**Background**

Small factories and warehouses keep pallets on stands and want them fetched without a forklift and driver. We are a specialist maker of driverless vehicles and sell through dealers, whose fitters install and service them. We need a tape-guided vehicle that drives under a loaded pallet, lifts it off its stand and carries it away.

**Goals**

- Carry 500 kg, with the load's centre up to 100 mm off the pallet's middle and up to 600 mm above its underside.
- Travel at 0.5 m/s or more when laden, equally well in both directions, and turn on the spot.
- Lift the pallet at least 15 mm clear of the stand on a level floor, within 15 s.
- Run 6 hours on a charge at an average draw of 300 W.
- Let staff push a dead vehicle out of the way.
- Let a fitter change the battery with hand tools, without stripping the vehicle.

**Constraints**

- Pallets measure 1200 x 1000 mm. They stand with the 1000 mm side in the line of travel and their bottom boards across it. Their underside is 420 mm above the floor, and the stand's legs leave 850 mm between them.
- Length is at most 1450 mm, to fit the parking bays. Mass is at most 250 kg, for the dealers' hoists.
- Floors are indoor and dry, uneven by up to 10 mm, with magnetic tape 30 to 50 mm wide.
- The chargers give 58 V through two sprung contacts, which meet the vehicle's right side, seen from its front, at mid length, 148 and 178 mm above the floor.
- The safety standard is ISO 3691-4. No gap beside the moving platform may exceed 8 mm.
- Volume is 200 a year. This is a middle-priced product: cost matters, but reliability sells it.

**Design reasoning**

**What has to fit under 420 mm**

The drive wheels are 180 mm across and rise 13 mm in their suspension, so the main plate lies at 205. On it stand jacks 62 tall and guides 74 tall. With deck, rails and pads the top comes to 340, which leaves 80 mm under the pallet. A stroke of 100 closes that gap and lifts 20 mm clear.

I take 200 kg for the vehicle, so 700 kg laden. The worst load sits 100 mm off both lengthwise and sideways.

**Keeping grip, and keeping the deck level**

| Choice | Option | Result |
|---|---|---|
| Drive wheels | Fixed to the frame | A 10 mm hollow leaves one hanging |
| | Sprung, set for the empty vehicle (270 N each) | A laden stop needs 329 N a wheel: friction 1.2 |
| | **On a rocker with a front caster** | Load on the wheel grows with the payload |
| Lift | Scissor, arms starting at 10° | 5.2 kN / tan 10° = 29 kN of push |
| | One central jack | Guides must hold 690 N m of tilt |
| | **Four linked screw jacks** | Each corner rises equally |

**The rockers**

Two drive wheels at mid length, 560 apart, let the vehicle turn on the spot. Each rocker's pin lies 250 ahead of its wheel and 190 behind its caster's swivel. The rear casters are 440 behind centre. With a centred load the pins take 440/690 of the weight and the wheels 190/440 of that, so 27.5%, or about 950 N a wheel.

A stop from 0.565 m/s in 0.6 s is 0.94 m/s² and takes 170 mm. It needs friction of 658/1890 = 0.35, or about 0.42 with the load 100 mm back, before braking shifts any weight. A stop in reverse unloads the wheels, and a load to one side unloads one of them: the friction for both has yet to be worked out.

- Torque: 329 N x 0.09 m = 30 N m a wheel. A 1.27 N m servo through 50:1 at about 80% gives 50.
- Speed: 3000 rpm / 50 = 60 rpm, or 0.565 m/s.
- Pin: when a rear caster hangs over a hollow, the other three supports carry the body. By moments, the worst load then puts about 4.3 kN on one pin, and so 1.9 kN on its wheel.
- Outer wheel bearing: 1.9 x 82.5/43 = 3.6 kN, against a 6205's 7.8 static and 14 dynamic.
- Tipping: the load alone, 150 behind the pins and 910 above them, tips at 9.81 x 150/910 = 1.6 m/s².
- Brakes: with 1.27 N m each, like the motors, they alone would stop the laden vehicle at 2 x 1.27 x 50 / 0.09 / 700 = 2.0 m/s². That is more than the load alone resists; the body's weight raises the limit to about 2.3. So the brakes have 0.64 N m: 1.0 m/s², or 1.0 / 0.8 = 1.25 if the gears' drag adds to it, and a stop of 160 mm instead of 80. This needs a test with the worst load.
- Front caster: a forward stop shifts weight to the other pin and leaves the worst one at 4.3 kN. The caster's wheel trails 30 towards the pin, so it bears 4.3 x 250/410 = 2.62 kN. The brake's 437 N adds 437 x 130/410 = 0.14 and the rocker's weight 0.06: 2.82 kN, or 288 kg, only 4% within its 300. With the vehicle's mass estimated, that isn't shown: weigh it and redo the sum, or fit a stronger caster here too.
- Rear caster: with the other one hanging it bears about 310 kg, or 310 x 690/660 = 324 when its wheel trails inward. A stop in reverse on the brakes adds 500 x 1.25 x 910/660 = 862 N, or 88 kg, and the body 3: about 415 kg.

Rubber pads end the swing at 3° each way.

**The lift**

One servo turns a 3:1 reducer, a cross shaft, two bevel boxes and four link shafts. These drive four 6:1 worm jacks with Tr20 x 4 screws. Load and deck weigh about 5.2 kN. The motor gives 2π x 1.27 x 18 / 0.004 x 25% = 9 kN. The worst corner carries about 2.3 kN on a 5 kN jack. At 2700 rpm the deck rises 10 mm/s. The motor has the same 0.64 N m brake as the wheels' and holds the deck with it: even without friction the load asks for only 5200 x 0.004 / (2π x 18) = 0.18 N m.

Four rods of 25 in bronze bushes take the sideways forces. The seats of jacks, boxes and guides are milled in one set-up after welding, so that the shafts line up.

**Pieces at 200 a year**

Stamping dies don't pay at this volume, so plates get tabs and slots and locate themselves for welding.

| Pieces | Material | Process |
|---|---|---|
| Floor and its straps, webs, lift plate, rear caster seats | S235, 3.04 to 9.53 | Laser, weld, powder coat |
| Rocker beams | S235, 15.88 | Laser, weld; pilot bored afterwards |
| Side panels, trays, guards | DC01, 1.52 | Laser, bend |
| Deck, covers, bearers, rails | Stainless 304 | Laser, bend, saw, weld |
| Axles | 42CrMo4 | Turn, mill keyways |
| Pins, hubs, shafts, guide rods | C45 | Turn |
| Bearing housings, guide sleeves | 6061-T6 | Turn |
| Masks, fascias | ABS | Vacuum form, rout |
| Console, lamp housings, bezels | PA12 | Powder print |
| Bumpers; treads | Foam; rubber | Mould |
| Floor-sensor panes; charging block | Acetal | Laser; mill |

Forming asks for draft and round corners on the masks. Printing gives the console its curved back without a tool.

Servos, gearboxes, jacks, casters, battery, drives, scanners and switches are bought.

**Fingers, feet and obstacles**

The deck is a pan whose skirt stays in its well over the whole stroke. The gap is 5 at the sides and 5.5 at the ends. The screw holes let the deck shift by 1.25 and the covers by 0.75, and the guides give 0.3, so it can reach 7.8.

A laser scanner at each end guards travel. The foam bumper is 50 deep, 21 at its ends, and can't absorb a 170 mm stop, so it guards only the 0.1 m/s creep under a stand. There braking takes 5 mm; the way covered before it starts must be added. Its safety edge and carrier run out to the foam's ends: an edge of 580 would end about 28 short of each, and a foot there would press foam alone. Whether the edge's sealed ends feel a foot is to be tested.

The bumper is no step, but someone will step there all the same. Beside each tape sensor's window the floor is two strips 47 wide, and the webs that stiffen them end 10 short of the window's front edge, to clear the bumper's foot. There a 1000 N person, 70 ahead, would put 70 N m on 355 mm³, about 200 MPa and close to yield. So a strap 3 thick is welded under each strip. That makes 850 mm³ and about 80 MPa, or 165 with the whole load on one strip, against a yield of 235.

**Power and cables**

The battery holds 48 V x 40 Ah = 1920 Wh. A 40 A fuse sits on its plus pole, ahead of the plus lead. The side contacts stay dead until the vehicle stands at its charger. Safety cables to the two ends run on the left and signal cables on the right. Motors on the rockers get slack loops, and no cable goes to the deck.

**Building and servicing**

1. Weld, mill and coat the chassis.
2. Fit the rear casters. Build each rocker with its fork on the bench and screw it under the lift plate; add gearbox, wheel and motor.
3. Fit floor sensors, servo drives and guides.
4. Seat the jacks and boxes. Drop each shaft in between coupling hubs that slide back.
5. Fit controls, panels, masks and bumpers.
6. Lower the deck on, then put the battery in through its hatch.

The battery leaves the same way, after two straps, the fuse and the leads.

**Check against the brief**

| Target | Verdict |
|---|---|
| 500 kg, off centre | On a level floor the rear casters share the 415 kg below, about 260 on the worse one if they take half the sideways moment; that share and the strength of deck and lift plate aren't worked out yet. Missed over a hollow: with one rear caster hanging, the other can bear about 310 kg, and about 415 in a stop in reverse, above its 300. A caster for 415 kg has to be found for the same plate and height, or the seats changed to suit; a wider wheel has only 4 to spare at the bumper's foot |
| 0.5 m/s, both ways, turning on the spot | Met: 0.565 m/s |
| 15 mm clear, within 15 s | Met: 20 mm in 10 s on a level floor, if pads, treads and deck give less than 5 under load, which is to be measured |
| 6 h at 300 W | Met when new: 6.4 h; missed below 94% of its capacity. A 50 Ah pack would hold 6 h down to 75% of its capacity, if it fits the bay |
| Pushing a dead vehicle | A switch frees the wheel brakes from a back-up pack; push force to be tested |
| Battery change | Met, through the hatch: 300 x 286 for a pack of 228 x 270 |
| 420 high, 850 wide | Met: 340 high, 734 wide; 49 left at the isolator knob |
| 1450 long | Met: 1304 |
| 250 kg | Estimated 200; to be weighed |
| 10 mm unevenness | The drive wheels stay down, as the rockers allow over 20 between wheel and caster; grip with a rear caster hanging is to be tested |
| Tape and charger | Met: 170 wide tape sensor; contact strips at 148 and 178 |
| 8 mm gaps | Up to 7.8 between skirt and wall, before the bends' tolerances. The mask's lip stands off the wall, by 44 at mid width, so the end covers' tops run on to the wall's ends and reach at least 4 under the lip. Missed at the corners, where two gaps meet and the pieces' play adds up: √(7.3² + 7.8²) = 10.7 across. Deck and covers need pins or narrower holes, and the corners are then to be tested |
| ISO 3691-4 | To be tested |
| Middle price, reliability | Not costed; service life not worked out either. Both are due before release |

The first two of these stay open; the others are trade-offs I accept:

- The lift has no hand drive, so a dead vehicle keeps its load up, over the battery's hatch. It needs one, with a release for the lift's brake.
- Two rockers and two unsprung rear casters give the body four supports, so on a twisted floor one rear caster can hang and overload the other, until stronger ones are fitted.
- Servo drives and main board are reached only with the deck off.
- If the front casters and the drive wheels stand 10 mm lower than the rear casters, the clearance over the stand falls to about 6 at the deck's front end.

**Still on rear casters too weak for a hollow**

The model that follows has neither stronger rear casters, nor pins or narrower holes for deck and covers, nor a hand drive for the lift, nor the 50 Ah pack. The first three hold up its release, and so does the battery until the buyer says at what age it must still last 6 h.

design.py (build123d, millimetres) builds the pieces and their assembly, and ends with product, the parts list, where each made piece names the folder of its shop programs. Its other words: bodies: what moves as one, the first standing still; joins: how the copies of a body hold; joints: a tree, each at 0 in the pose drawn; stops: copies that meet at the end of a range; couples: gears, screws, belts and cables; rolls: how it runs on the floor; cables: drawn only; order: each copy with the way it comes from, and how far; show: about six seconds of the product at work; along: threaded on before the wire is fixed; carries: the load of its use; yearly: how many are made in a year; spec: the ratings, loads, sizes and flows of such a product; drives: what moves each axis; tools: tool points with their payload. Part 1 of 5:

FILE: design.py
"""Tape-guided underride pallet AGV with a lifting deck. The nose points to -y; the origin is on the floor under the deck's centre."""

import functools
import math

from build123d import *


# Stock sheet and plate
GA16, GA11, PLATE_5, PLATE_6, PLATE_8, PLATE_10, PLATE_16 = 1.52, 3.04, 4.76, 6.35, 7.94, 9.53, 15.88
CLEARANCE = {3: 3.4, 4: 4.5, 5: 5.5, 6: 6.6, 8: 9, 10: 11}  # ISO 273 medium
PITCH = {3: 0.5, 4: 0.7, 5: 0.8, 6: 1, 8: 1.25, 10: 1.5}
HEAD_D = {3: 5.5, 4: 7, 5: 8.5, 6: 10, 8: 13, 10: 16}
KEY_AF = {3: 2.5, 4: 3, 5: 4, 6: 5, 8: 6, 10: 8}
NUT_SIZE = {4: (7, 3.2), 12: (18, 6)}
WELD_NUT, WELD_HOLE, WELD_PILOT = {5: (10, 4), 8: (14, 6.5)}, {5: 7, 8: 10.5}, 0.7  # DIN 929
WASHER, WAVE_WASHER = (16, 8.4, 1.6), (9, 4.3, 0.5)  # ISO 7089 M8; DIN 137 M4, pressed flat
SKIN_HOLE, DECK_HOLE = 6.5, 10.5  # wide holes for M5 and M8, which take up what welding moves
SIDES = (1, -1)
EDGE = 0.5  # chamfer on turned pieces
EDGE_BREAK, FINGER_D = 0.3, 12  # long metal blanks are brushed on both faces; the break is drawn on those that a hand meets

# Body
WIDTH, RIM, GROUND = 700, 332, 25
SEAM = 470  # from the centre to the seam between side panel and mask

# Masks
NOSE_Y, NOSE_R, CORNER_R, RAKE = 615, 900, 30, 9
DRAFT = 3
MASK_T, RIM_R, LIP, SETBACK = 3, 8, 12, 14
FORM_BACK = 450  # the forming tools run on past the trim line
ARCH = [(323, -20), (323, 100), (311, 165), (296, 199)]
ARCH_R, BROW_R = 28, 6
OPENING = [(315, 0), (315, 100), (303, 164), (288, 190), (150, 190), (130, 182)]
BROW_X, BROW_Z, DIMPLE_D, DIMPLE_Y = 212, 279, 20, -543
EAR_Y, EAR_Z = 481, (66, 176)
FASCIA_T, FASCIA_FOOT, FASCIA_GAP = 2.4, 71, 3
FASCIA_FACE, LAND = SETBACK - FASCIA_T, SETBACK + 0.2  # the land lies a glue line behind the fascia
SCOOP_Z, SCOOP_H, SCOOP_TOP, SCOOP_BOTTOM, SCOOP_DEPTH = 127, 88, 100, 58, 14
SCANNER_WINDOW = (90, 72)

# Lamps, in their own plane
LAMP_X, LAMP_Z = 236, 139
BEZEL = [(-78, -50), (82, -50), (80, -22), (50, 53), (-62, 53), (-82, 26)]
BEZEL_R, BEZEL_W, BEZEL_H = 14, 8, 6
LAMP_WALL, LAMP_DEPTH = 2, 14
LAMP_POST_H, LAMP_EAR_T = 3, 3
LAMP_EARS = [(-70, 37), (-45, -46), (45, -46)]
LED_D, LED_AT, LED_PITCH, LED_COUNT = 10, (2, 21), (15, 16), (5, 2)
LAMP_BOARD, LAMP_BOARD_HOLES, BOARD_T = (96, 40), 84, 1.6

# Bumpers; sections are (out from the carrier's face, height)
BUMPER_Y, BUMPER_R = 602, 878
BUMPER_ANGLE, BUMPER_END_ANGLE, BUMPER_GAP = 14.4, 6.2, 0.2
BUMPER_SECTION = [(0, GROUND), (50, GROUND + 1), (49, 50), (14, 81), (-5, 82), (-5, 71), (0, 70)]
BUMPER_END_SECTION = [(0, GROUND), (21, GROUND + 1), (20, 66), (10, 81), (-5, 82), (-5, 71), (0, 70)]
SCALLOP_R = 46
RIBBON_Z, RIBBON_W, RIBBON_T, RIBBON_ANGLE, RIBBON_HOLE = 50, 14, 4, 20.7, 8  # the foam ends at 20.8 degrees
RIB_W, CHAMBER_DEPTH, CHAMBER_H = 8, 14, 13  # a rib stands on the safety edge, between two chambers that let the foam give
RIBBON_HALF = [(-1, CHAMBER_H), (CHAMBER_DEPTH, CHAMBER_H - 1), (CHAMBER_DEPTH, RIB_W / 2 + 1.5), (RIBBON_T + 0.2, RIB_W / 2)]
RIBBON_GROOVE = [*[(out, RIBBON_Z - up) for out, up in RIBBON_HALF], *[(out, RIBBON_Z + up) for out, up in reversed(RIBBON_HALF)]]
CARRIER_ANGLE, CARRIER_Z = 20.8, (27, 68)
FOOT_SCREWS, FOOT_X, FOOT_BAND = (128, 569), 298, 32

# Drive units
TRACK, WHEEL_D, WHEEL_W, TREAD_T, HUB_WEB = 560, 180, 50, 15, 32
AXLE_Z, WHEEL_IN = WHEEL_D / 2, (TRACK - WHEEL_W) / 2
BEARING_D, BEARING_OD, BEARING_W, BEARING_GAP = 25, 52, 15, 28  # 6205
SHOULDER_D, SHOULDER_W, STUB_D, STUB_L, CLIP_GROOVE = 32, 7, 20, 44, (23.9, 1.3)  # DIN 471 25 x 1.2
WHEEL_KEY, STUB_KEY, LINK_KEY = (8, 7, 25, 4), (6, 6, 32, 3.5), (4, 4, 12, 2.5)  # DIN 6885 A: width, height, length, depth in the shaft
HOUSING_D, HOUSING_L, HOUSING_TAP, PILOT_D, PILOT_SEAT, GEAR_PCD = 96, 71, 18, 62, 4, 80
GEAR_FACE = WHEEL_IN - HOUSING_L - 6
GEAR_SIZE, GEAR_AXIS, GEAR_NECK, GEAR_RATIO = 76, 100, 72, 50
SERVO_SIZE, SERVO_PILOT, SERVO_PCD, SERVO_SHAFT, SERVO_FLANGE = 60, 50, 70, 14, 8  # 60 frame servo flange
SERVO_L, BRAKE_L, ENCODER_L, SERVO_PLUG_H = 100, 35, 25, 44
SERVO_PLUGS = {"motor": (-85, 18), "brake": (-118, 10), "encoder": (-148, 14)}  # along the servo, diameter
SPACER = (31, BEARING_D + 0.2)
HUB_R, HUB_HOLES = WHEEL_D / 2 - TREAD_T, (24, 84, 6, 30)  # lightening holes: diameter, circle, count, first angle
SERVO_KEY = (5, 5, 20, 3)
CASTER_X, CASTER_Y, CASTER_H, CASTER_D, CASTER_TRAIL, CASTER_HOLES, CASTER_PLATE = 240, 440, 128, 100, 30, (40, 30), (100, 85, 4)

PIVOT_Y, PIVOT_Z, ROCK = -250, 130, 3  # degrees each way: 23 mm between wheel and caster
CARRIER_OUT = WHEEL_IN - 10
CARRIER_IN, ROCKER_X = CARRIER_OUT - PLATE_16, CARRIER_OUT - PLATE_16 / 2
CARRIER_TAIL, CARRIER_FOOT, CARRIER_BACK, CARRIER_DIP, CARRIER_HUB, ROCKER_SEAT = 52, 36, 135, (-65, -195), 38, (104, 90)  # its back dips under the cable tray
BUMP_PAD, BUMP_R, BUMP_Y = (40, 15, 10), 3, (0, -CASTER_Y)
PIN_D, PIN_PLAY, PIN_HEAD, PIN_SCREW = 25, 0.04, (50, 6), 19
BOSS_D, BOSS_L, BOSS_EDGE, PIVOT_BUSH, PIVOT_FLANGE, END_PLAY = 44, 74, 1, (32, 25), (39, 3.5), 0.3  # ISO 2795 flanged bush
CHEEK_W, CHEEK_TIP, CHEEK_R, CHEEK_GAP = 48, 22, 10, BOSS_L + 2 * (PIVOT_FLANGE[1] + END_PLAY)
CHEEK_LAND, CHEEK_STOCK, CHEEK_LEAD, CHEEK_TAB = 24, 1.5, 1, 20  # the lands that guide the rocker are milled in the welded fork
FORK_W, FORK_Y, FORK_NOTCH, FORK_SCREW_X, FORK_SCREW_Y = 126, (-27, 48), (52, 17), 22, (5, 36)  # from the pin; the notch clears a jack's nut

# Chassis
FLOOR_Z = 29
FLOOR_TOP = FLOOR_Z + PLATE_5
SIDE_X = WIDTH / 2 - MASK_T  # outer face of the side plates
SIDE_IN = SIDE_X - GA11
SIDE_TOP, SIDE_FLANGE, SIDE_END, EAR = RIM - GA16, 24, SEAM - 4, (22, 28)
WEB_OUT, WEB_END, WEB_NOSE, GATE = 145, 550, 20, (94, 148)
WEB_X = WEB_OUT - PLATE_5 / 2
WING_Y, TONGUE_X, TONGUE_Y, AXLE_NOTCH = (116, 345), 152, 584, (136, 40)
FLOOR_STRAP, FLOOR_STRAP_Y = (42, 60), 551  # under the strips beside a tape sensor's window
SHELF_Z, END_Y = 205, 465  # underside of the lift plate; its half length, and the outer face of the end plates
SHELF_TOP = SHELF_Z + PLATE_6
END_X, END_TOP, PRONG_X, PRONG_Y = 255, 280, (190, 262), 512
BAY_X, BRIDGE_Y, FRONT_BAY_Y, ARCH_Y = 128, 58, 425, 120
TAB, TAB_PLAY, WEB_TABS, SHELF_TABS, SEAT_L = 40, 0.4, (-380, -90, 90, 380), (-290, 290), 100
GUSSET, GUSSET_Y = (82, 135), -345
WAY, WIDE_WAY, WAY_R, GROMMET = (44, 44), (88, 50), 8, (2, 3, 10)  # cable ways, each lined by a grommet: wall, rim, length
WAY_X, WAY_Y, WIDE_WAY_AT, EYE_WAY_Z = 309, -154, (282, 215), 240  # through the lift plate and the lifting eyes
FRONT_WEB_WAY, REAR_WEB_WAY, WEB_TIES = (WAY_Y, 174), (145, 116), (6, 175, range(-80, 421, 100))  # through the webs; tie holes: diameter, height, places
PANEL_SCREWS_Y, PANEL_SCREWS_Z, PANEL_FLANGE = (-440, -190, 190, 440), (52, 306), 18
EYE_AT, EYE_Z, EYE_D, EYE_IN, EYE_TOP = (304, 120), 298, 24, 280, 324
EYE_CAP, EYE_CAP_RIM = (34, 80), 3

# Lift
SEAT_DEPTH, SEAT_MARGIN, SEAT_CORNER = 0.8, 3, 10  # the seats of gears and guides are milled in one plane after welding
SEAT_Z = SHELF_TOP - SEAT_DEPTH
JACK_X, JACK_Y, JACK_OFFSET, JACK_RATIO, JACK_LEAD, JACK_SCREW_D, JACK_HEAD_D = 200, 300, 25, 6, 4, 20, 36  # Tr20x4
JACK_BODY, JACK_HOLES_X, JACK_HOLES_Y = (-52, 32, 38), (-43, 23), 28
JACK_CAP_D, JACK_CAP_SEAT = 22, 5
BOX, BOX_HOLES, REDUCER_RATIO = 62, 23, 3
LINE_X = JACK_X - JACK_OFFSET
SHAFT_BAR = 12.7
COUPLING_D, COUPLING_HUB, SHAFT_GAP, JAW_BORE, SPIDER_LEG = 30, 14, 12, 16, 6  # jaw coupling 30 x 40
SHAFT_D, SHAFT_STUB, KEY_IN, RUNNING = 12, COUPLING_HUB + SHAFT_GAP, 8, 0.02  # a hub slides back until its jaws are free
COLLAR_H, COLLAR_SEAT, COLLAR_BORE, COLLAR_NECK, COLLAR_FLAG = 20, 3, 9, 28, 8
GUARD_W, GUARD_H, GUARD_LIP, GUARD_FOOT, GUARD_SCREWS, TIE_HOLES = 38, 52, 12, (16, 80), (29, 30), (5, 20, 11)  # tie holes: diameter, pitch, count
ROD_Y, ROD_D, ROD_L = 405, 25, 135
SLEEVE_D, SLEEVE_H, SLEEVE_FLANGE, FLANGE_T, SLEEVE_PCD, SLEEVE_SPIGOT = 44, 74, 72, 10, 58, 36
BUSH_D, BUSH_L, WIPER_D, WIPER_H = 32, 20, 35, 6  # the bush is sized to 25 H7 by the mandrel that presses it in
ROD_TAP, ROD_FIT, ROD_EDGE = 24, ROD_D - 0.1, 1.5  # d9: a rod may lean 5 in 1000 in its bush
FLATS, FLATS_H = 19, 8  # flats on spindles and rods lie in slots of the bearers, and so can't turn
BEARER_SLOT, SLOT_END, SLOT_R = (FLATS + DECK_HOLE - 8, 1.5), 230, 10  # a slot leaves its rod as much play as the hole leaves the screw
THRUST_Z = (11, 42)
LIMIT_L, LIMIT_GAP = 55, 2

# Electrics
BATTERY, BATTERY_Y, TRAY_SCREWS, TRAY_WALL, TRAY_SIDE = (228, 270, 200), 315, (121, 110), 45, 160
STRAP_Y, STRAP_W, STRAP_SCREW = (200, 430), 24, 134
STRAP_PAD, STRAP_GAP = (200, 20, 6), 4  # the foam is squeezed by a third
DRIVER, DRIVER_X, DRIVER_Y, DRIVER_HOLES = (76, 124, 36), (-80, 0, 80), -345, 69
THERMAL_PAD_T = 0.5
CONTROL, CONTROL_Y, CONTROL_SCREWS = (288, 200), -356, (105, 135, 86)
MAIN_BOARD, MAIN_AT, LINK_BOARD, LINK_AT, BOARD_INSET, STANDOFF_H = (140, 90), (58, -372), (70, 50), (165, 248), 4.5, 10
MAIN_PLUGS = {"supply": (-62, -20), "relay": (-62, 12), "front": (-24, -37), "rear": (62, -4), "battery": (62, 24), "charger": (62, -24),
              "speaker": (-40, 38), "reader": (-26, 38), "marker": (-10, 38), "drives": (48, 38), "upper": (16, 38), "lower": (32, 38)}
LINK_PLUGS = {"bus": (-29, 8), "screen": (-29, -8), "antenna": (10, -16)}
RELAY, RELAY_AT, CONVERTER, CONVERTER_AT = (100, 60, 24), (-62, -292), (90, 56, 26), (-71, -385)
CHANNEL_X = 308  # the power gear stands in the channels beside the deck, under the top covers
FUSE, FUSE_LUG, FUSE_PLUG_Z, POLE_TAP = (52, 24, 38), 10, 29, 14  # the main fuse is bolted on the battery's plus pole
CONTROL_FUSE, CONTROL_FUSE_AT = (20, 36, 16), (8 - CHANNEL_X, -308)
BLOCK, BLOCK_AT, PRECHARGER, PRECHARGER_AT = (44, 60, 50), (-CHANNEL_X, 65), (36, 44, 18), (-CHANNEL_X, -234)
CONTACTOR, CONTACTOR_AT, CHARGER_AT = (44, 60, 40), (-CHANNEL_X, -45), (CHANNEL_X, 292)
PACK, PACK_AT = (70, 44, 26), (-180, 250)
DUCT, DUCT_X, DUCT_SCREWS = (40, 320, 30), 244, 145
CABLE_TRAY, CABLE_TRAY_X, CABLE_TRAY_FLANGE = (182, 60, 57), -245, 16  # it takes the left channel's cables across the rocker's bay
CABLE_TRAY_SCREWS = [(x, side * (CABLE_TRAY[1] + CABLE_TRAY_FLANGE) / 2) for x in (-15, 78) for side in SIDES]  # clear of the seams of web and lifting eye
READER, READER_AT, STOP_SENSOR, STOP_SENSOR_AT = (64, 50, 24), (0, 106), (24, 50, 20), (250, 190)
SENSOR_WINDOW, SENSOR_LAP, SENSOR_PLATE_T, TAPE_WINDOW, TAPE_WINDOW_END = (120, 110), 16, 4, (210, 54), 560  # no steel lies near a floor sensor
SPEAKER_AT, SPEAKER_SIZE, SPEAKER_HOLES = (0, -150), 66, 27
EAR_REACH, EAR_T = 7, 3  # fixing ears of the bought boxes
BRACKET_Y, BRACKET_FOOT, BRACKET_SCREW = 520, 36, (60, 24)
TAPE_SENSOR, TAPE_SCREW = (170, 24, 37), (70, 54)
JUNCTION, JUNCTION_Z = (220, 32, 24), 246

# Plugs and cable runs. On a unit's top: x, y, diameter
PLUG_H = 8
DRIVER_PLUGS = {"power in": (0, -50, 14), "power out": (0, -28, 14), "bus in": (20, 0, 10), "bus out": (-20, 0, 10), "safe in": (-20, 20, 8), "safe out": (20, 20, 8),
                "motor": (-14, 46, 14), "encoder": (14, 46, 10)}
RELAY_PLUGS = {"stop": (-42, 16, 8), "coil": (-32, 16, 8), "mirror": (-22, 16, 8), "rear": (-10, 16, 10), "wheel brakes": (1, 16, 8), "drives": (10, 16, 8), "lift brake": (19, 16, 8),
               "front": (30, 16, 10), "socket": (42, 0, 8), "supply": (-6, -20, 8), "board": (30, -20, 10)}
CONVERTER_PLUGS = {"plus": (-36, 14, 8), "minus": (-36, -14, 8), "relay": (3, 14, 8), "pack": (16, 14, 8), "board": (26, -7, 10)}
CONTROL_FUSE_PLUGS = {"in": (0, 10, 10), "converter": (5, -10, 8), "precharger": (-5, -10, 8)}
PRECHARGER_PLUGS = {"supply": (-8, -12, 8), "relay": (-8, 12, 8)}
BATTERY_PLUGS = {"plus": (-90, -65, 16), "minus": (-90, -93, 16), "management": (90, -83, 10)}
# On a unit's rear (1) or front (-1) end: end, x, z, diameter
BLOCK_PLUGS = {"plus": (1, 10, 32, 10), "minus": (1, -10, 32, 10), "charge": (1, 11, 16, 12), "feed": (-1, 10, 28, 10), "return": (-1, -10, 44.5, 10),
               "control plus": (-1, 8, 44.5, 6), "control minus": (-1, 15, 44.5, 6)}
CONTACTOR_PLUGS = {"in": (1, 10, 28, 10), "out": (-1, 10, 28, 10), "mirror": (-1, -16, 28, 8), "coil": (-1, -10, 12, 8), "out tap": (-1, 10, 12, 8)}
PRECHARGER_OUTLETS = {"coil": (1, -10, 12, 8), "drives": (1, 10, 12, 8)}
CHARGER_PLUGS = {"battery": (-1, -11, 16, 12), "coil": (-1, -11, 32, 8), "plus": (-1, 10, 32, 10), "minus": (-1, 10, 16, 10), "socket": (1, -11, 28, 12)}
PACK_PLUGS = {"out": (-1, 20, 13, 8), "charge": (-1, 6, 13, 8)}
RELEASE_TERMINALS = {"stop": (8, -20), "relay": (8, -30), "pack": (-8, -30), "left brake": (8, -40), "right brake": (-8, -40)}  # under the release switch: across, along
JUNCTION_PORTS = dict(zip(("left trunk", "left lamp", "stop", "start", "tape", "scanner", "release", "bumper", "link", "right lamp", "right trunk"), range(-100, 101, 20)))
TOP_RUN, HIGH_RUN, UNIT_RUN, BOARD_RUN = 284, 272, 266, 252  # heights of the runs: under the deck, over the shaft guards, over the control units, over the main board,
DUCT_RUN, UNDER_RUN, PORT_RUN, LOW_RUN = 223, 196, 176, 150  # in the duct, under the lift plate, under the junction boxes' plugs, up to them
WEB_RUNS, TRAY_RUNS = (165, 184, 192), (160, 168, 178, 186)  # along the webs, through the cable tray
DROP_Y, GAP_Y, TRUNK_X, LOOP_Y = -244, 354, 134, 540  # behind the control plate; between jack and guide; along the webs; behind the console
BAY_RUN_X = BAY_X - 14  # up and down through the front bay, clear of its edge

# Laser scanner
SCANNER_Y, SCANNER_D, SCANNER_Z, SCANNER_COLLAR = 562, 74, (93, 116, 122, 150, 160), 84
SCANNER_SCREW = (22, 105)

# Deck and covers
DECK_TOP, PAD_T, STROKE, OVERRUN = 340, 5, 100, 3
RAIL_X, RAIL_TUBE, RAIL_WALL, RAIL_END = 250, 31.75, 2, 500
DECK_Z = DECK_TOP - PAD_T - RAIL_TUBE - GA11  # underside of the deck plate
DECK_X, DECK_Y, DECK_GAP = 272, 503, 5
SKIRT_Z = RIM - STROKE - 10  # the skirt stays in its well over the whole stroke, so no gap opens for a finger
PLATFORM_Y, RAIL_PAD, CENTRE_PAD = 150, (26, 330, 4), (428, 264, 12)  # pads: two sides and the corner radius
BEARER_Z, BEARER_X, BEARER_RIM = DECK_Z - PLATE_8, (178, 258), 30
HATCH, HATCH_LAP, GASKET_T, GASKET_GAP = (300, 286), 16, 2, 1.7  # over the battery
WELL_X, WELL_Z, BROW_POST = DECK_X + DECK_GAP, 304, 30
WELL_END = -DIMPLE_Y - MASK_T - BROW_POST  # outer face of the end covers' walls
END_COVER_TOP, END_COVER_LAP, END_COVER_SCREW = 324, 7.5, (226, 494)  # the lap is the top's least reach beyond the wall
COVER_SCREWS_X, COVER_SCREWS_Y = 333, (-400, 0, 400)  # button heads, the sheet is too thin to countersink

# Side fittings
CHARGE_Z, CHARGE_BLOCK, CHARGE_STRIP, CHARGE_PITCH, CHARGE_T = 163, (86, 76), (70, 14), 30, 8
SOCKET_AT, SOCKET_FLANGE, SOCKET_BODY = (412, 207), (80, 36), (50, 26)
CHARGE_R, CHARGE_POCKET, STRIP_SCREW = 5, 3, 26
STRIP_POCKET = (CHARGE_STRIP[0] + 0.4, CHARGE_STRIP[1] + 0.4, 4.2)
POST_D, POST_L, POST_SPIGOT, POST_TAP, POST_HOLE = 9, 14, 6, 8, 9.5  # a copper post is brazed into each strip
TERMINAL_RING, TERMINAL_BARREL, TERMINAL_SLEEVE, TERMINAL_NECK = (9.5, 4.3, 1), (5.6, 6.2), (6.7, 13.5), 8.3  # crimp ring for M4 and 6 mm2
SWITCH_Y, SWITCH_Z, BUTTON_HOLE, KNOB_HOLE = 385, 262, 22.3, 44  # stop button and isolator on the left
POCKET_D, POCKET_WALL, POCKET_L, POCKET_FLOOR = 76.2, 3, 15, 86  # the mushroom stands 19 proud of the side
BUTTON_BLOCK, RELEASE_BLOCK, ISOLATOR_BLOCK, BLOCK_SETBACK, ISOLATOR_TERMINALS = (30, 36, 33), (30, 36, 48), (68, 35, 56), 14, {"in": (8, -39), "out": (8, -60)}
CONSOLE_Z, CONSOLE, CONSOLE_Y = 249, (320, 78), 596
SCREEN_X, SCREEN, SCREEN_CUT = 50, (96, 62), (88, 54)
STOP_X, START_X, RELEASE_X, ANTENNA_X, CONSOLE_SCREWS = -106, -55, -19, 126, (148, 26)
DISH_D, DISH_FLOOR, DISH_DEPTH = 64, 48, 24
CONSOLE_WINDOW = (2 * CONSOLE_SCREWS[0] - 18, CONSOLE[1] - 12)


# ---------------------------------------------------------------- shared geometry

LOW = (Align.CENTER, Align.CENTER, Align.MIN)
HIGH = (Align.CENTER, Align.CENTER, Align.MAX)
RAKED = Plane((0, -NOSE_Y, GROUND)).rotated((-RAKE, 0, 0))


def tan(degrees):
    return math.tan(math.radians(degrees))


def front(y):
    """The plane across the vehicle at y, looking forward; sketches on it are (x, z)."""
    return Plane.XZ.offset(-y)


def four(a, b):
    return [(i * a, j * b) for i in SIDES for j in SIDES]


def both_sides(half):
    """A closed outline from its right half."""
    return [*half, *[(-x, y) for x, y in reversed(half)]]


def rounded(points, radius, grow=0):
    """A polygon with round corners, grown outward by grow."""
    with BuildSketch() as outline:
        Polygon(*points, align=None)
        fillet(outline.vertices(), radius)
        if grow:
            offset(amount=grow)
    return outline.sketch


def bent(points, t, r):
    """The section of a sheet t thick whose middle follows points, with bends of inside radius r."""
    line = [Vector(p) for p in points]
    ways = [(b - a).normalized() for a, b in zip(line, line[1:])]
    pairs = list(zip([ways[0], *ways], [*ways, ways[-1]]))
    lefts = [Vector(-(a + b).Y, (a + b).X) * (t / 2 / (1 + a.dot(b))) for a, b in pairs]
    with BuildSketch() as section:
        with BuildLine():
            Polyline(*[p + n for p, n in zip(line, lefts)], *[p - n for p, n in zip(line[::-1], lefts[::-1])], close=True)
        make_face()
        for p, n, (a, b) in list(zip(line, lefts, pairs))[1:-1]:
            inward = n * math.copysign(1, a.cross(b).Z)
            fillet(section.vertices().sort_by_distance(p + inward)[0], r)
            fillet(section.vertices().sort_by_distance(p - inward)[0], r + t)
    return section.sketch


def holes(d, points):
    """Round holes in the sketch that is being drawn."""
    with Locations(*points):
        Circle(d / 2, mode=Mode.SUBTRACT)


def windows(w, h, r, points):
    """Windows with round corners in the sketch that is being drawn."""
    with Locations(*points):
        RectangleRounded(w, h, r, mode=Mode.SUBTRACT)


def on_skin(x, z, inset=0):
    """The plane that touches the nose at (x, z), inset from its outer face; its normal points out."""
    radius = NOSE_R - inset
    depth = math.sqrt(radius**2 - x**2)
    y = -NOSE_Y + (NOSE_R - depth) / math.cos(math.radians(RAKE)) + (z - GROUND) * tan(RAKE)
    normal = (RAKED.x_dir * x - RAKED.y_dir * depth) / radius
    return Plane((x, y, z), Vector(0, 0, 1).cross(normal), normal)


@functools.cache
def skin(inset):
    """All that lies behind the raked, curved nose, inset from its outer face."""
    with BuildPart() as body:
        with BuildSketch(RAKED.offset(-80)):
            with Locations((0, NOSE_R)):
                Circle(NOSE_R - inset)
            with Locations((0, 110)):
                Rectangle(WIDTH + 100, 300, mode=Mode.INTERSECT)
        extrude(amount=480)
    return body.part


def plan(half_width, gap):
    """The opening between the two masks' top lips, less a gap at each end."""
    tip, radius = -on_skin(0, RIM).origin.Y - LIP - gap, BUMPER_R - gap
    with BuildSketch() as outline:
        Rectangle(2 * half_width, 2 * NOSE_Y)
        for end in SIDES:
            with Locations((0, end * (tip - radius))):
                Circle(radius, mode=Mode.INTERSECT)
        fillet([v for v in outline.vertices() if abs(v.X) > half_width - 1], 14)
    return outline.sketch


def edges_between(part, first, second):
    """The edges that a face of the first list shares with one of the second."""
    a, b = ({e for f in faces for e in f.edges()} for faces in (first, second))
    return [e for e in part.edges() if e in a and e in b]


def cut_edges(part, t):
    """The edges of a sheet piece's outline and openings, on both faces, but for holes too small for a finger."""
    cut = [f for f in part.faces() if any(abs(e.length - t) < 0.001 for e in f.edges())]
    return [e for e in edges_between(part, cut, [f for f in part.faces() if f not in cut]) if not e.is_closed or 2 * e.radius > FINGER_D]


def faces_on_skin(part, inset):
    def lies_on(face):
        p = face.position_at(0.5, 0.5)
        return abs(p.X) < NOSE_R / 2 and abs(on_skin(p.X, p.Z, inset).origin.Y - p.Y) < 0.001
    return [f for f in part.faces() if f.geom_type == GeomType.CYLINDER and lies_on(f)]


# ---------------------------------------------------------------- masks, fascias and lamps


@functools.cache
def mask_form(inset):
    """The mask as a solid: its outside at inset 0, its forming tool at inset MASK_T."""
    def side(y):
        return WIDTH / 2 - inset + (y + SEAM) * tan(DRAFT)

    def top(y):
        return RIM - inset + (y + SEAM) * tan(DRAFT)

    ahead, behind = -NOSE_Y - 10, -FORM_BACK
    with BuildPart() as recess:
        with BuildSketch(front(ahead)):
            add(rounded(both_sides(ARCH), ARCH_R, inset + 1.5))
        extrude(amount=-110, taper=1.2)
        add(skin(LAND + inset), mode=Mode.SUBTRACT)
    with BuildPart() as form:
        with BuildSketch(Plane.YZ):
            Polygon((ahead, GROUND - 8), (behind, GROUND - 18), (behind, top(behind)), (ahead, top(ahead)), align=None)
        extrude(amount=WIDTH, both=True)
        with BuildSketch():
            Polygon(*both_sides([(side(ahead), ahead), (side(behind), behind)]), align=None)
        extrude(amount=2 * RIM, mode=Mode.INTERSECT)
        add(skin(inset), mode=Mode.INTERSECT)
        fillet([e for e in faces_on_skin(form.part, inset)[0].edges() if abs(e.center().X) > BROW_X], CORNER_R - inset)
        fillet([e for e in form.faces().sort_by(Axis.Z)[-1].edges() if e.center().Y < behind - 1], RIM_R - inset)
        add(recess.part, mode=Mode.SUBTRACT)
        walls = [f for f in form.faces() if abs(f.normal_at().Y) < 0.03]
        fillet(edges_between(form.part, walls, faces_on_skin(form.part, inset)), BROW_R - inset)
        walls = [f for f in form.faces() if abs(f.normal_at().Y) < 0.03]
        fillet(edges_between(form.part, walls, faces_on_skin(form.part, LAND + inset)), 2.5 + inset)
        for x in (BROW_X, -BROW_X):  # flat seats for the brow screws
            with BuildPart(Plane((x, DIMPLE_Y + inset, BROW_Z), z_dir=(0, -1, 0)), mode=Mode.SUBTRACT) as dimple:
                seat = DIMPLE_D / 2 - 3 + inset * tan(35)
                Cone(seat, seat + 20 * tan(20), 20, align=LOW)
                fillet(dimple.edges().filter_by(GeomType.CIRCLE).sort_by(SortBy.RADIUS)[0], 2 + inset)
            rim = [e for f in faces_on_skin(form.part, inset) for w in f.inner_wires() for e in w.edges()]
            fillet(rim, MASK_T + 1 - inset)
    return form.part


def ear_screw(side, z):
    """Where a side screw bears on the mask."""
    normal = Vector(side, -tan(DRAFT), 0).normalized()
    return Plane((side * (WIDTH / 2 - (EAR_Y - SEAM) * tan(DRAFT)), -EAR_Y, z), z_dir=normal)


@functools.cache
def make_front_mask():
    with BuildPart() as mask:
        add(mask_form(0))
        add(mask_form(MASK_T), mode=Mode.SUBTRACT)
        split(bisect_by=front(-SEAM), keep=Keep.TOP)
        split(bisect_by=Plane.XY.offset(GROUND), keep=Keep.TOP)
        with BuildSketch(Plane.XY.offset(RIM - 16)):  # the top is trimmed back to a lip
            add(plan(WIDTH / 2 - LIP, 0))
        extrude(amount=20, mode=Mode.SUBTRACT)
        with BuildSketch(front(-SEAM)):  # the recess keeps a land for the fascia
            add(rounded(both_sides(OPENING), 12))
            with Locations((BROW_X, BROW_Z), (-BROW_X, BROW_Z)):
                Circle(SKIN_HOLE / 2)
        extrude(amount=NOSE_Y, mode=Mode.SUBTRACT)
        with Locations(*[ear_screw(side, z) for side in SIDES for z in EAR_Z]):
            Cylinder(SKIN_HOLE / 2, 4 * MASK_T, mode=Mode.SUBTRACT)
    return mask.part


def console_screws(inset):
    return [on_skin(x, CONSOLE_Z + z, inset) for x, z in four(*CONSOLE_SCREWS)]


def make_rear_mask():
    with BuildPart() as mask:
        add(make_front_mask())
        with BuildSketch(front(-SEAM)):
            with Locations((0, CONSOLE_Z)):
                RectangleRounded(*CONSOLE_WINDOW, 6)
        extrude(amount=NOSE_Y, mode=Mode.SUBTRACT)
        with Locations(*console_screws(0)):
            Cylinder(CLEARANCE[3] / 2, 4 * MASK_T, mode=Mode.SUBTRACT)
    return mask.part


def make_console():
    width, height = CONSOLE
    with BuildPart() as console:
        with BuildSketch(front(-CONSOLE_Y)):
            with Locations((0, CONSOLE_Z)):
                RectangleRounded(width, height, 10)
        extrude(amount=-60)
        fillet(console.faces().sort_by(Axis.Y)[0].edges(), 3)
        with BuildSketch(front(-CONSOLE_Y + MASK_T)):
            with Locations((0, CONSOLE_Z)):
                RectangleRounded(width - 2 * MASK_T, height - 2 * MASK_T, 7)
            with Locations(*[(x + math.copysign(2, x), CONSOLE_Z + z + math.copysign(2, z)) for x, z in four(*CONSOLE_SCREWS)]):
                Rectangle(20, 20, mode=Mode.SUBTRACT)  # corner bosses
        extrude(amount=-60, mode=Mode.SUBTRACT)
        add(skin(0), mode=Mode.SUBTRACT)
        with BuildSketch(front(-CONSOLE_Y)):
            with Locations((SCREEN_X, CONSOLE_Z)):
                Rectangle(*SCREEN_CUT)
            with Locations((START_X, CONSOLE_Z), (RELEASE_X, CONSOLE_Z)):
                Circle(BUTTON_HOLE / 2)
            with Locations((ANTENNA_X, CONSOLE_Z)):
                Circle(6.3)
        extrude(amount=-MASK_T, mode=Mode.SUBTRACT)
        with Locations(Plane((STOP_X, -CONSOLE_Y, CONSOLE_Z), z_dir=(0, 1, 0))):  # the stop button's dish
            Cone(DISH_D / 2 + MASK_T, DISH_FLOOR / 2 + MASK_T - 1, DISH_DEPTH + MASK_T, align=LOW)
            Cone(DISH_D / 2, DISH_FLOOR / 2, DISH_DEPTH, align=LOW, mode=Mode.SUBTRACT)
            Cylinder(BUTTON_HOLE / 2, DISH_DEPTH + MASK_T, align=LOW, mode=Mode.SUBTRACT)
        with Locations(*console_screws(0)):
            Cylinder(1.15, 17, mode=Mode.SUBTRACT)  # pilots for 2.9 tapping screws
    return console.part


def lamp_plane(side):
    return on_skin(side * LAMP_X, LAMP_Z, FASCIA_FACE)


def lamp_outline(side, grow):
    return rounded([(side * u, v) for u, v in BEZEL[::side]], BEZEL_R, grow)


def lamp_window(side):
    """The fascia's window behind a bezel, seen from ahead."""
    corners = [lamp_plane(side).from_local_coords((side * u, v, -3)) for u, v in BEZEL[::side]]
    return rounded([(p.X, p.Z) for p in corners], BEZEL_R, 1 - BEZEL_W)


def lamp_ears(side, inset):
    """Where the three screws of a lamp pass through the fascia."""
    spots = [lamp_plane(side).from_local_coords((side * u, v, 0)) for u, v in LAMP_EARS]
    return [on_skin(p.X, p.Z, FASCIA_FACE).offset(FASCIA_FACE - inset) for p in spots]


def fascia_outline():
    (x, _), *rest = ARCH
    with BuildSketch() as outline:
        add(rounded(both_sides([(x, 0), *rest]), ARCH_R, -FASCIA_GAP))
        split(bisect_by=Plane.XZ.offset(-FASCIA_FOOT), keep=Keep.BOTTOM)
    return outline.sketch


@functools.cache
def fascia_form(inset):
    """The fascia as a solid: its outside at inset 0, its forming tool at inset FASCIA_T."""
    face, lean = FASCIA_FACE + inset, 25
    floor = on_skin(0, SCOOP_Z, FASCIA_FACE + SCOOP_DEPTH).offset(-inset)
    corners = both_sides([(SCOOP_BOTTOM - 6, 6 - SCOOP_H / 2), (SCOOP_TOP - 6, SCOOP_H / 2 - 6)])
    with BuildPart() as form:
        with BuildSketch(front(-SEAM - 40)):
            with Locations((0, (FASCIA_FOOT + ARCH[-1][1]) / 2)):
                Rectangle(WIDTH, ARCH[-1][1] - FASCIA_FOOT + 50)
        extrude(amount=100, taper=DRAFT + 2)
        add(skin(face), mode=Mode.INTERSECT)
        with BuildPart(mode=Mode.SUBTRACT) as scoop:
            with BuildSketch(floor):
                add(rounded(corners, 14, inset * tan(45 - lean / 2)))
            with BuildSketch(floor.offset(30)):
                add(rounded(corners, 14, inset * tan(45 - lean / 2) + 30 * tan(lean)))
            loft(ruled=True)
            fillet(scoop.faces().sort_by(Axis.Y)[-1].edges(), 2 + inset)
        fillet(faces_on_skin(form.part, face)[0].inner_wires()[0].edges(), FASCIA_T + 2 - inset)
    return form.part


def make_fascia():
    with BuildPart() as fascia:
        add(fascia_form(0))
        add(fascia_form(FASCIA_T), mode=Mode.SUBTRACT)
        with BuildSketch(front(-SEAM - 45)):
            add(fascia_outline())
            for side in SIDES:
                add(lamp_window(side), mode=Mode.SUBTRACT)
            windows(*SCANNER_WINDOW, 6, [(0, SCOOP_Z)])
        extrude(amount=100, mode=Mode.INTERSECT)
        with Locations(*[ear for side in SIDES for ear in lamp_ears(side, FASCIA_FACE)]):
            Cylinder(1.25, 4 * FASCIA_T, mode=Mode.SUBTRACT)
    return fascia.part


def lamp_local(side, shape):
    return lamp_plane(side).to_local_coords(shape)


def make_bezel(side):
    """The bright frame of a lamp, in the lamp's plane."""
    with BuildPart() as bezel:
        with BuildSketch(Plane.XY.offset(-10)):
            add(lamp_outline(side, 0))
            add(lamp_outline(side, -BEZEL_W), mode=Mode.SUBTRACT)
        extrude(amount=20)
        add(lamp_local(side, skin(FASCIA_FACE - BEZEL_H)), mode=Mode.INTERSECT)
        add(lamp_local(side, skin(FASCIA_FACE)), mode=Mode.SUBTRACT)
        fillet(max((f for f in bezel.faces() if f.inner_wires()), key=lambda f: f.center().Z).edges(), 2)
        with Locations(*[lamp_plane(side).location.inverse() * ear.location for ear in lamp_ears(side, FASCIA_FACE)]):
            Cylinder(0.85, 2 * BEZEL_H - 2, mode=Mode.SUBTRACT)  # pilots for 2.2 tapping screws
    return bezel.part


def make_right_bezel():
    return make_bezel(1)


def make_left_bezel():
    return make_bezel(-1)


def led_grid(side):
    return [Pos(side * LED_AT[0], LED_AT[1]) * at for at in GridLocations(*LED_PITCH, *LED_COUNT)]


def lamp_posts(side):
    return [(side * LED_AT[0] + end * LAMP_BOARD_HOLES / 2, LED_AT[1]) for end in SIDES]


LAMP_BOARD_Z = -LAMP_DEPTH - LAMP_POST_H - BOARD_T


def make_lamp_housing(side):
    """The black bowl behind a bezel: holes for the LEDs, posts for their board, three ears."""
    ears = [lamp_plane(side).location.inverse() * ear.location for ear in lamp_ears(side, SETBACK)]
    with BuildPart() as housing:
        with BuildSketch(Plane.XY.offset(-LAMP_DEPTH)):
            add(lamp_outline(side, -BEZEL_W + 1))
        extrude(amount=LAMP_DEPTH)
        with Locations(*[ear * Pos(0, 0, -LAMP_EAR_T) for ear in ears]):
            Cylinder(8, LAMP_EAR_T + 1, align=LOW)
        add(lamp_local(side, skin(SETBACK)), mode=Mode.INTERSECT)
        with BuildSketch(Plane.XY.offset(LAMP_WALL - LAMP_DEPTH)):
            add(lamp_outline(side, -BEZEL_W + 1 - LAMP_WALL))
        extrude(amount=LAMP_DEPTH, mode=Mode.SUBTRACT)
        with Locations(Pos(0, 0, -LAMP_DEPTH - LAMP_POST_H)):
            with Locations(*lamp_posts(side)):
                Cylinder(3.5, 8, align=LOW)
                Cylinder(0.85, 6.5, align=LOW, mode=Mode.SUBTRACT)
        with Locations(*led_grid(side)):
            Cylinder(LED_D / 2 + 0.3, 4 * LAMP_DEPTH, mode=Mode.SUBTRACT)
        with Locations(*ears):
            Cylinder(1.25, 4 * LAMP_EAR_T, mode=Mode.SUBTRACT)
    return housing.part


def make_right_lamp_housing():
    return make_lamp_housing(1)


def make_left_lamp_housing():
    return make_lamp_housing(-1)


# ---------------------------------------------------------------- bumpers

BUMPER_AXIS = Axis((0, BUMPER_R, 0), (0, 0, 1))  # bumper pieces have their origin under the middle of the carrier's face


def swept(section, angle, radius=0):
    """A section (out, z) run round the bumper's arc, angle to each side."""
    with BuildPart() as body:
        with BuildSketch(Plane(Pos(0, BUMPER_R) * Rot(0, 0, -angle) * Plane.YZ.location)) as sketch:
            with BuildLine():
                Polyline(*[(-BUMPER_R - out, z) for out, z in section], close=True)
            make_face()
            if radius:
                fillet([v for v in sketch.vertices() if v.X < -BUMPER_R - 1], radius)
        revolve(axis=BUMPER_AXIS, revolution_arc=2 * angle)
    return body.part


def band(inner, outer, low, high):
    return [(inner, low), (outer, low), (outer, high), (inner, high)]


def bumper_body(section, angle):
    with BuildPart() as body:
        add(swept(section, angle + 1, 6))
        half = BUMPER_R * math.sin(math.radians(angle))
        heel = BUMPER_R * (1 - math.cos(math.radians(angle)))
        with BuildSketch():  # the ends lean in by the mould's draft
            Polygon(*both_sides([(half - 80 * tan(2), heel - 80), (half + 20 * tan(2), heel + 20)]), align=None)
        extrude(amount=100, mode=Mode.INTERSECT)
        add(swept(RIBBON_GROOVE, angle + 1), mode=Mode.SUBTRACT)
    return body.part


@functools.cache
def make_bumper():
    with BuildPart() as bumper:
        add(bumper_body(BUMPER_SECTION, BUMPER_ANGLE))
        with Locations(Location((0, 10, SCOOP_Z - 7), (93, 0, 0))):  # scallop under the scanner
            Cylinder(SCALLOP_R, 70, align=LOW, mode=Mode.SUBTRACT)
    return bumper.part


@functools.cache
def make_bumper_end():
    return bumper_body(BUMPER_END_SECTION, BUMPER_END_ANGLE / 2)


def make_bumper_carrier():
    with BuildPart() as carrier:
        add(swept(band(-GA11, 0, *CARRIER_Z), CARRIER_ANGLE))
        with Locations(Location((0, 0, RIBBON_Z), (90, 0, 0))):
            Cylinder(RIBBON_HOLE / 2, 4 * GA11, mode=Mode.SUBTRACT)  # for the bush on the safety edge's lead
        chamfer([e for f in carrier.faces().sort_by(SortBy.AREA)[-2:] for e in f.outer_wire().edges()], EDGE_BREAK)
    return carrier.part


def make_bumper_foot(brushed=True):
    """A band that backs the carrier to within 14 of its ends."""
    with BuildPart() as foot:
        with BuildSketch() as outline:
            with Locations((0, BUMPER_R)):
                Circle(BUMPER_R - GA11)
                Circle(BUMPER_R - GA11 - FOOT_BAND, mode=Mode.SUBTRACT)
            Rectangle(2 * FOOT_X, BUMPER_R, mode=Mode.INTERSECT)
            fillet(outline.vertices(), 5)
            holes(6, [(side * FOOT_SCREWS[0], BUMPER_Y - FOOT_SCREWS[1]) for side in SIDES])
        extrude(amount=PLATE_6)
        if brushed:
            chamfer(cut_edges(foot.part, PLATE_6), EDGE_BREAK)
    return foot.part


# ---------------------------------------------------------------- side panels, covers and deck

PANEL_SCREWS = [(y, z) for y in PANEL_SCREWS_Y for z in PANEL_SCREWS_Z]
CHARGE_SCREWS = [(y, CHARGE_Z + z) for y, z in four(CHARGE_BLOCK[0] / 2 - 8, CHARGE_BLOCK[1] / 2 - 7)]
SOCKET_SCREWS = [(SOCKET_AT[0] + end * (SOCKET_FLANGE[0] / 2 - 7), SOCKET_AT[1]) for end in SIDES]
HATCH_SCREWS = [(i * (HATCH[0] + HATCH_LAP) / 2, j * (HATCH[1] + HATCH_LAP) / 2) for i in (-1, 0, 1) for j in (-1, 0, 1) if i or j]


def side_panel(cuts, brushed):
    """Inner face on x = 0, with a flange that turns in under the floor; cuts is a sketch in (y, z)."""
    middle = GROUND + GA16 / 2
    with BuildPart() as panel:
        with BuildSketch(Plane.XZ):
            add(bent([(-PANEL_FLANGE, middle), (GA16 / 2, middle), (GA16 / 2, RIM)], GA16, GA16))
        extrude(amount=SEAM - 1, both=True)
        with BuildSketch(Plane.YZ):
            add(cuts)
            with Locations(*PANEL_SCREWS):
                Circle(SKIN_HOLE / 2)
        extrude(amount=GA16, mode=Mode.SUBTRACT)
        if brushed:
            chamfer(cut_edges(panel.part, GA16), EDGE_BREAK)
    return panel.part


def make_right_panel(brushed=True):
    with BuildSketch() as cuts:
        with Locations((0, CHARGE_Z)):
            RectangleRounded(CHARGE_BLOCK[0] - 14, CHARGE_PITCH + 16, 3)
        with Locations(SOCKET_AT):
            RectangleRounded(SOCKET_FLANGE[0] + 2, SOCKET_FLANGE[1] + 2, 5)
        with Locations(*CHARGE_SCREWS):
            Circle(CLEARANCE[4] / 2)
    return side_panel(cuts.sketch, brushed)


def make_left_panel(brushed=True):
    with BuildSketch() as cuts:
        with Locations((SWITCH_Y, SWITCH_Z)):
            Circle(POCKET_D / 2 - POCKET_WALL)
        with Locations((-SWITCH_Y, SWITCH_Z)):
            Circle(KNOB_HOLE / 2)
    return side_panel(cuts.sketch, brushed)


def make_top_cover(brushed=True):
    """The flush strip over a side channel, turned down to form the wall of the deck's well."""
    wall, strip = WELL_X + GA16 / 2, RIM - GA16 / 2
    with BuildPart() as cover:
        with BuildSketch(Plane.XZ):
            add(bent([(wall, WELL_Z), (wall, strip), (SIDE_X - 0.5, strip)], GA16, GA16))
        extrude(amount=NOSE_Y, both=True)
        with BuildSketch():
            add(plan(WIDTH / 2 - LIP - 1, 1))
            Rectangle(WIDTH, 2 * SEAM - 2)
            for end in SIDES:  # the wall ends square
                with Locations((wall, end * (DECK_Y + 50))):
                    Rectangle(16, 100, mode=Mode.SUBTRACT)
            holes(SKIN_HOLE, [(COVER_SCREWS_X, y) for y in COVER_SCREWS_Y])
            windows(*EYE_CAP, 6, [(EYE_AT[0], end * EYE_AT[1]) for end in SIDES])  # over the lifting eyes
        extrude(amount=RIM, mode=Mode.INTERSECT)
        if brushed:
            chamfer(cut_edges(cover.part, GA16), EDGE_BREAK)
    return cover.part


def make_end_cover():
    """The end wall of the well, on two feet; its top runs in under the mask's lip."""
    wall, foot, top = GA16 / 2 - WELL_END, SHELF_TOP + GA16 / 2, END_COVER_TOP - GA16 / 2
    x, y = END_COVER_SCREW
    with BuildPart() as cover:
        with BuildSketch(Plane.YZ):
            add(bent([(8 - y, foot), (wall, foot), (wall, top), (-NOSE_Y, top)], GA16, GA16))
        extrude(amount=WELL_X - 1, both=True)
        with BuildSketch():
            add(plan(WELL_X - 1, -4))
            Rectangle(WIDTH, 2 * (WELL_END + END_COVER_LAP))
            holes(SKIN_HOLE, [(side * x, -y) for side in SIDES])
        extrude(amount=RIM, mode=Mode.INTERSECT)
        with BuildSketch(front(-END_Y)):
            with Locations((0, SHELF_TOP)):
                Rectangle(WIDTH, 8 * GA16)
            with Locations((x, SHELF_TOP), (-x, SHELF_TOP)):
                Rectangle(60, 8 * GA16, mode=Mode.SUBTRACT)
            with Locations((BROW_X, BROW_Z), (-BROW_X, BROW_Z)):
                Circle(CLEARANCE[5] / 2)
        extrude(amount=100, mode=Mode.SUBTRACT)
    return cover.part


def deck_screws():
    return [*four(JACK_X, JACK_Y), *four(JACK_X, ROD_Y)]


def make_deck_plate():
    """A pan: its four skirts guard the well, and shed what is spilt outside the electrics. Their corners are welded."""
    middle, skirt, corner = GA11 / 2, SKIRT_Z - DECK_Z, GA11 + PLATE_5
    with BuildPart() as plate:
        for plane, across, along, lap in ((Plane.XZ, DECK_X, DECK_Y, 0), (Plane.YZ, DECK_Y, DECK_X, GA11 + 0.5)):
            with BuildSketch(plane):
                add(bent(both_sides([(across - middle, skirt), (across - middle, middle)]), GA11, PLATE_5))
            extrude(amount=along - corner, both=True)
            with BuildSketch(plane):
                with Locations(*[(side * (across - middle), skirt) for side in SIDES]):
                    Rectangle(GA11, -skirt - PLATE_5 - 1, align=(Align.CENTER, Align.MIN))
            extrude(amount=along - lap, both=True)
        with BuildSketch():
            with Locations(*deck_screws()):
                Circle(11)
            with Locations(*[(0, end * PLATFORM_Y / 2) for end in SIDES]):  # they vent the platform
                Circle(3)
            with Locations((0, BATTERY_Y)):
                RectangleRounded(*HATCH, 12)
                with Locations(*HATCH_SCREWS):
                    Circle(4 / 2)
        extrude(amount=GA11, mode=Mode.SUBTRACT)
    return plate.part


def hatch_lid(t, opening=None):
    with BuildPart() as lid:
        with BuildSketch():
            RectangleRounded(HATCH[0] + 2 * HATCH_LAP, HATCH[1] + 2 * HATCH_LAP, 8)
            holes(CLEARANCE[4], HATCH_SCREWS)
            if opening:
                windows(*opening, 12, [(0, 0)])
        extrude(amount=t)
    return lid.part


def make_hatch():
    return hatch_lid(GA11)


def make_hatch_gasket():
    return hatch_lid(GASKET_T, HATCH)


def make_deck_rail():
    with BuildPart() as rail:
        with BuildSketch(Plane.XZ):
            RectangleRounded(RAIL_TUBE, RAIL_TUBE, RAIL_WALL + 1)
            RectangleRounded(RAIL_TUBE - 2 * RAIL_WALL, RAIL_TUBE - 2 * RAIL_WALL, 1, mode=Mode.SUBTRACT)
        extrude(amount=RAIL_END, both=True)
    return rail.part


def make_platform(brushed=True):
    leg, top = PLATFORM_Y - GA11 / 2, RAIL_TUBE - GA11 / 2
    with BuildPart() as platform:
        with BuildSketch(Plane.YZ):
            add(bent([(-leg, 0), (-leg, top), (leg, top), (leg, 0)], GA11, PLATE_5))
        extrude(amount=RAIL_X - RAIL_TUBE / 2, both=True)
        if brushed:
            chamfer(cut_edges(platform.part, GA11), EDGE_BREAK)
    return platform.part

def make_platform_rib():
    with BuildPart() as rib:
        with BuildSketch():
            Rectangle(2 * RAIL_X - RAIL_TUBE - 12, RAIL_TUBE - GA11, align=(Align.CENTER, Align.MIN))
        extrude(amount=GA11)
    return rib.part


def make_bearer(machined=True):
    """It lies under a rail, over a spindle and a rod; the slots and holes of all four are cut from one datum after welding."""
    width, span, middle = BEARER_X[1] - BEARER_X[0], ROD_Y - JACK_Y, sum(BEARER_X) / 2
    with BuildPart() as bearer:
        with BuildSketch():
            RectangleRounded(width, span + 2 * BEARER_RIM, 10)
        extrude(amount=PLATE_8)
        if machined:
            with BuildSketch():
                with Locations(*[(SLOT_END - middle, end * span / 2) for end in SIDES]):
                    RectangleRounded(width, BEARER_SLOT[0], SLOT_R, align=(Align.MAX, Align.CENTER))
            extrude(amount=BEARER_SLOT[1], mode=Mode.SUBTRACT)
            with Locations(*[(JACK_X - middle, end * span / 2) for end in SIDES]):
                Hole(DECK_HOLE / 2)
    return bearer.part


def pad(size):
    with BuildPart() as body:
        with BuildSketch():
            RectangleRounded(*size)
        extrude(amount=PAD_T)
    return body.part


def make_rail_pad():
    return pad(RAIL_PAD)


def make_centre_pad():
    return pad(CENTRE_PAD)


def make_charging_block():
    """Back on z = 0; x runs along the vehicle and y up."""
    with BuildPart() as block:
        with BuildSketch():
            RectangleRounded(*CHARGE_BLOCK, CHARGE_R)
            holes(CLEARANCE[4], four(STRIP_SCREW, CHARGE_PITCH / 2))
            holes(POST_HOLE, [(0, end * CHARGE_PITCH / 2) for end in SIDES])
        extrude(amount=CHARGE_T)
        with BuildSketch(Plane.XY.offset(CHARGE_T)):
            with GridLocations(1, CHARGE_PITCH, 1, 2):
                RectangleRounded(*STRIP_POCKET)
        extrude(amount=-CHARGE_POCKET, mode=Mode.SUBTRACT)
        with Locations(*[(y, z - CHARGE_Z, CHARGE_T) for y, z in CHARGE_SCREWS]):
            CounterSinkHole(CLEARANCE[4] / 2, 1.12 * 4, counter_sink_angle=90)
    return block.part


def make_charging_strip():
    with BuildPart() as strip:
        with BuildSketch():
            RectangleRounded(*CHARGE_STRIP, 4)
            holes(POST_SPIGOT, [(0, 0)])
        extrude(amount=PLATE_5)
        with Locations(*[(end * STRIP_SCREW, 0, PLATE_5) for end in SIDES]):
            CounterSinkHole(CLEARANCE[4] / 2, 1.12 * 4, counter_sink_angle=90)
    return strip.part


POST_PROFILE = [(POST_SPIGOT / 2 - EDGE, -PLATE_5), (POST_SPIGOT / 2 - 0.04, EDGE - PLATE_5), (POST_SPIGOT / 2 - 0.04, 0), (POST_D / 2, 0), (POST_D / 2, POST_L - 0.3), (POST_D / 2 - 0.3, POST_L)]


def make_contact_post():
    """It passes through the block, and the ring terminal is screwed straight on its end."""
    with BuildPart() as post:
        add(turned([(0, -PLATE_5), *POST_PROFILE, (0, POST_L)]))
        with Locations((0, 0, POST_L)):
            add(tapped_hole(4, POST_TAP), mode=Mode.SUBTRACT)
    return post.part


# ---------------------------------------------------------------- chassis

def slots(w, h, points):
    """Slots for tabs in the sketch that is being drawn."""
    with Locations(*points):
        Rectangle(w + TAB_PLAY, h + TAB_PLAY, mode=Mode.SUBTRACT)


def ears(size, at, along):
    """The two fixing holes of a bought box; along is 0 for x and 1 for y."""
    reach = size[along] / 2 + EAR_REACH
    return [(at[0] + end * reach * (1 - along), at[1] + end * reach * along) for end in SIDES]


def shifted(points, at):
    return [(at[0] + x, at[1] + y) for x, y in points]


def circle_of(pcd, count, start=0):
    return [(pcd / 2 * math.cos(math.radians(a)), pcd / 2 * math.sin(math.radians(a))) for a in range(start, start + 360, 360 // count)]


WEB_SLOTS = [(side * WEB_X, y) for side in SIDES for y in WEB_TABS]
DRIVER_SCREWS = [(x, DRIVER_Y + end * DRIVER_HOLES) for x in DRIVER_X for end in SIDES]
SENSOR_PLATE_HOLES = four((SENSOR_WINDOW[0] + SENSOR_LAP) / 2, SENSOR_WINDOW[1] / 2 - 12)
SENSOR_PLATE_SCREWS = [p for at in (READER_AT, STOP_SENSOR_AT) for p in shifted(SENSOR_PLATE_HOLES, at)]
FLOOR_SENSOR_SCREWS = [*ears(READER, READER_AT, 1), *ears(STOP_SENSOR, STOP_SENSOR_AT, 1)]
SPEAKER_SCREWS = shifted(four(SPEAKER_HOLES, SPEAKER_HOLES), SPEAKER_AT)
TRAY_HOLES = shifted(four(*TRAY_SCREWS), (0, BATTERY_Y))
FLOOR_TAPS = [*TRAY_HOLES, *four(BRACKET_SCREW[0], BRACKET_Y - BRACKET_SCREW[1]), *DRIVER_SCREWS, *SENSOR_PLATE_SCREWS, *SPEAKER_SCREWS]
JACK_HOLES = [(x, end * JACK_HOLES_Y) for x in JACK_HOLES_X for end in SIDES]
JACK_SCREWS = [(math.copysign(JACK_X + dx, x), y + dy) for x, y in four(JACK_X, JACK_Y) for dx, dy in JACK_HOLES]
BOX_SCREWS = [p for x in (LINE_X, 0, -LINE_X) for p in shifted(four(BOX_HOLES, BOX_HOLES), (x, 0))]
SLEEVE_SCREWS = [(x + math.copysign(1, x) * dx, y + dy) for x, y in four(JACK_X, ROD_Y) for dx, dy in circle_of(SLEEVE_PCD, 3)]
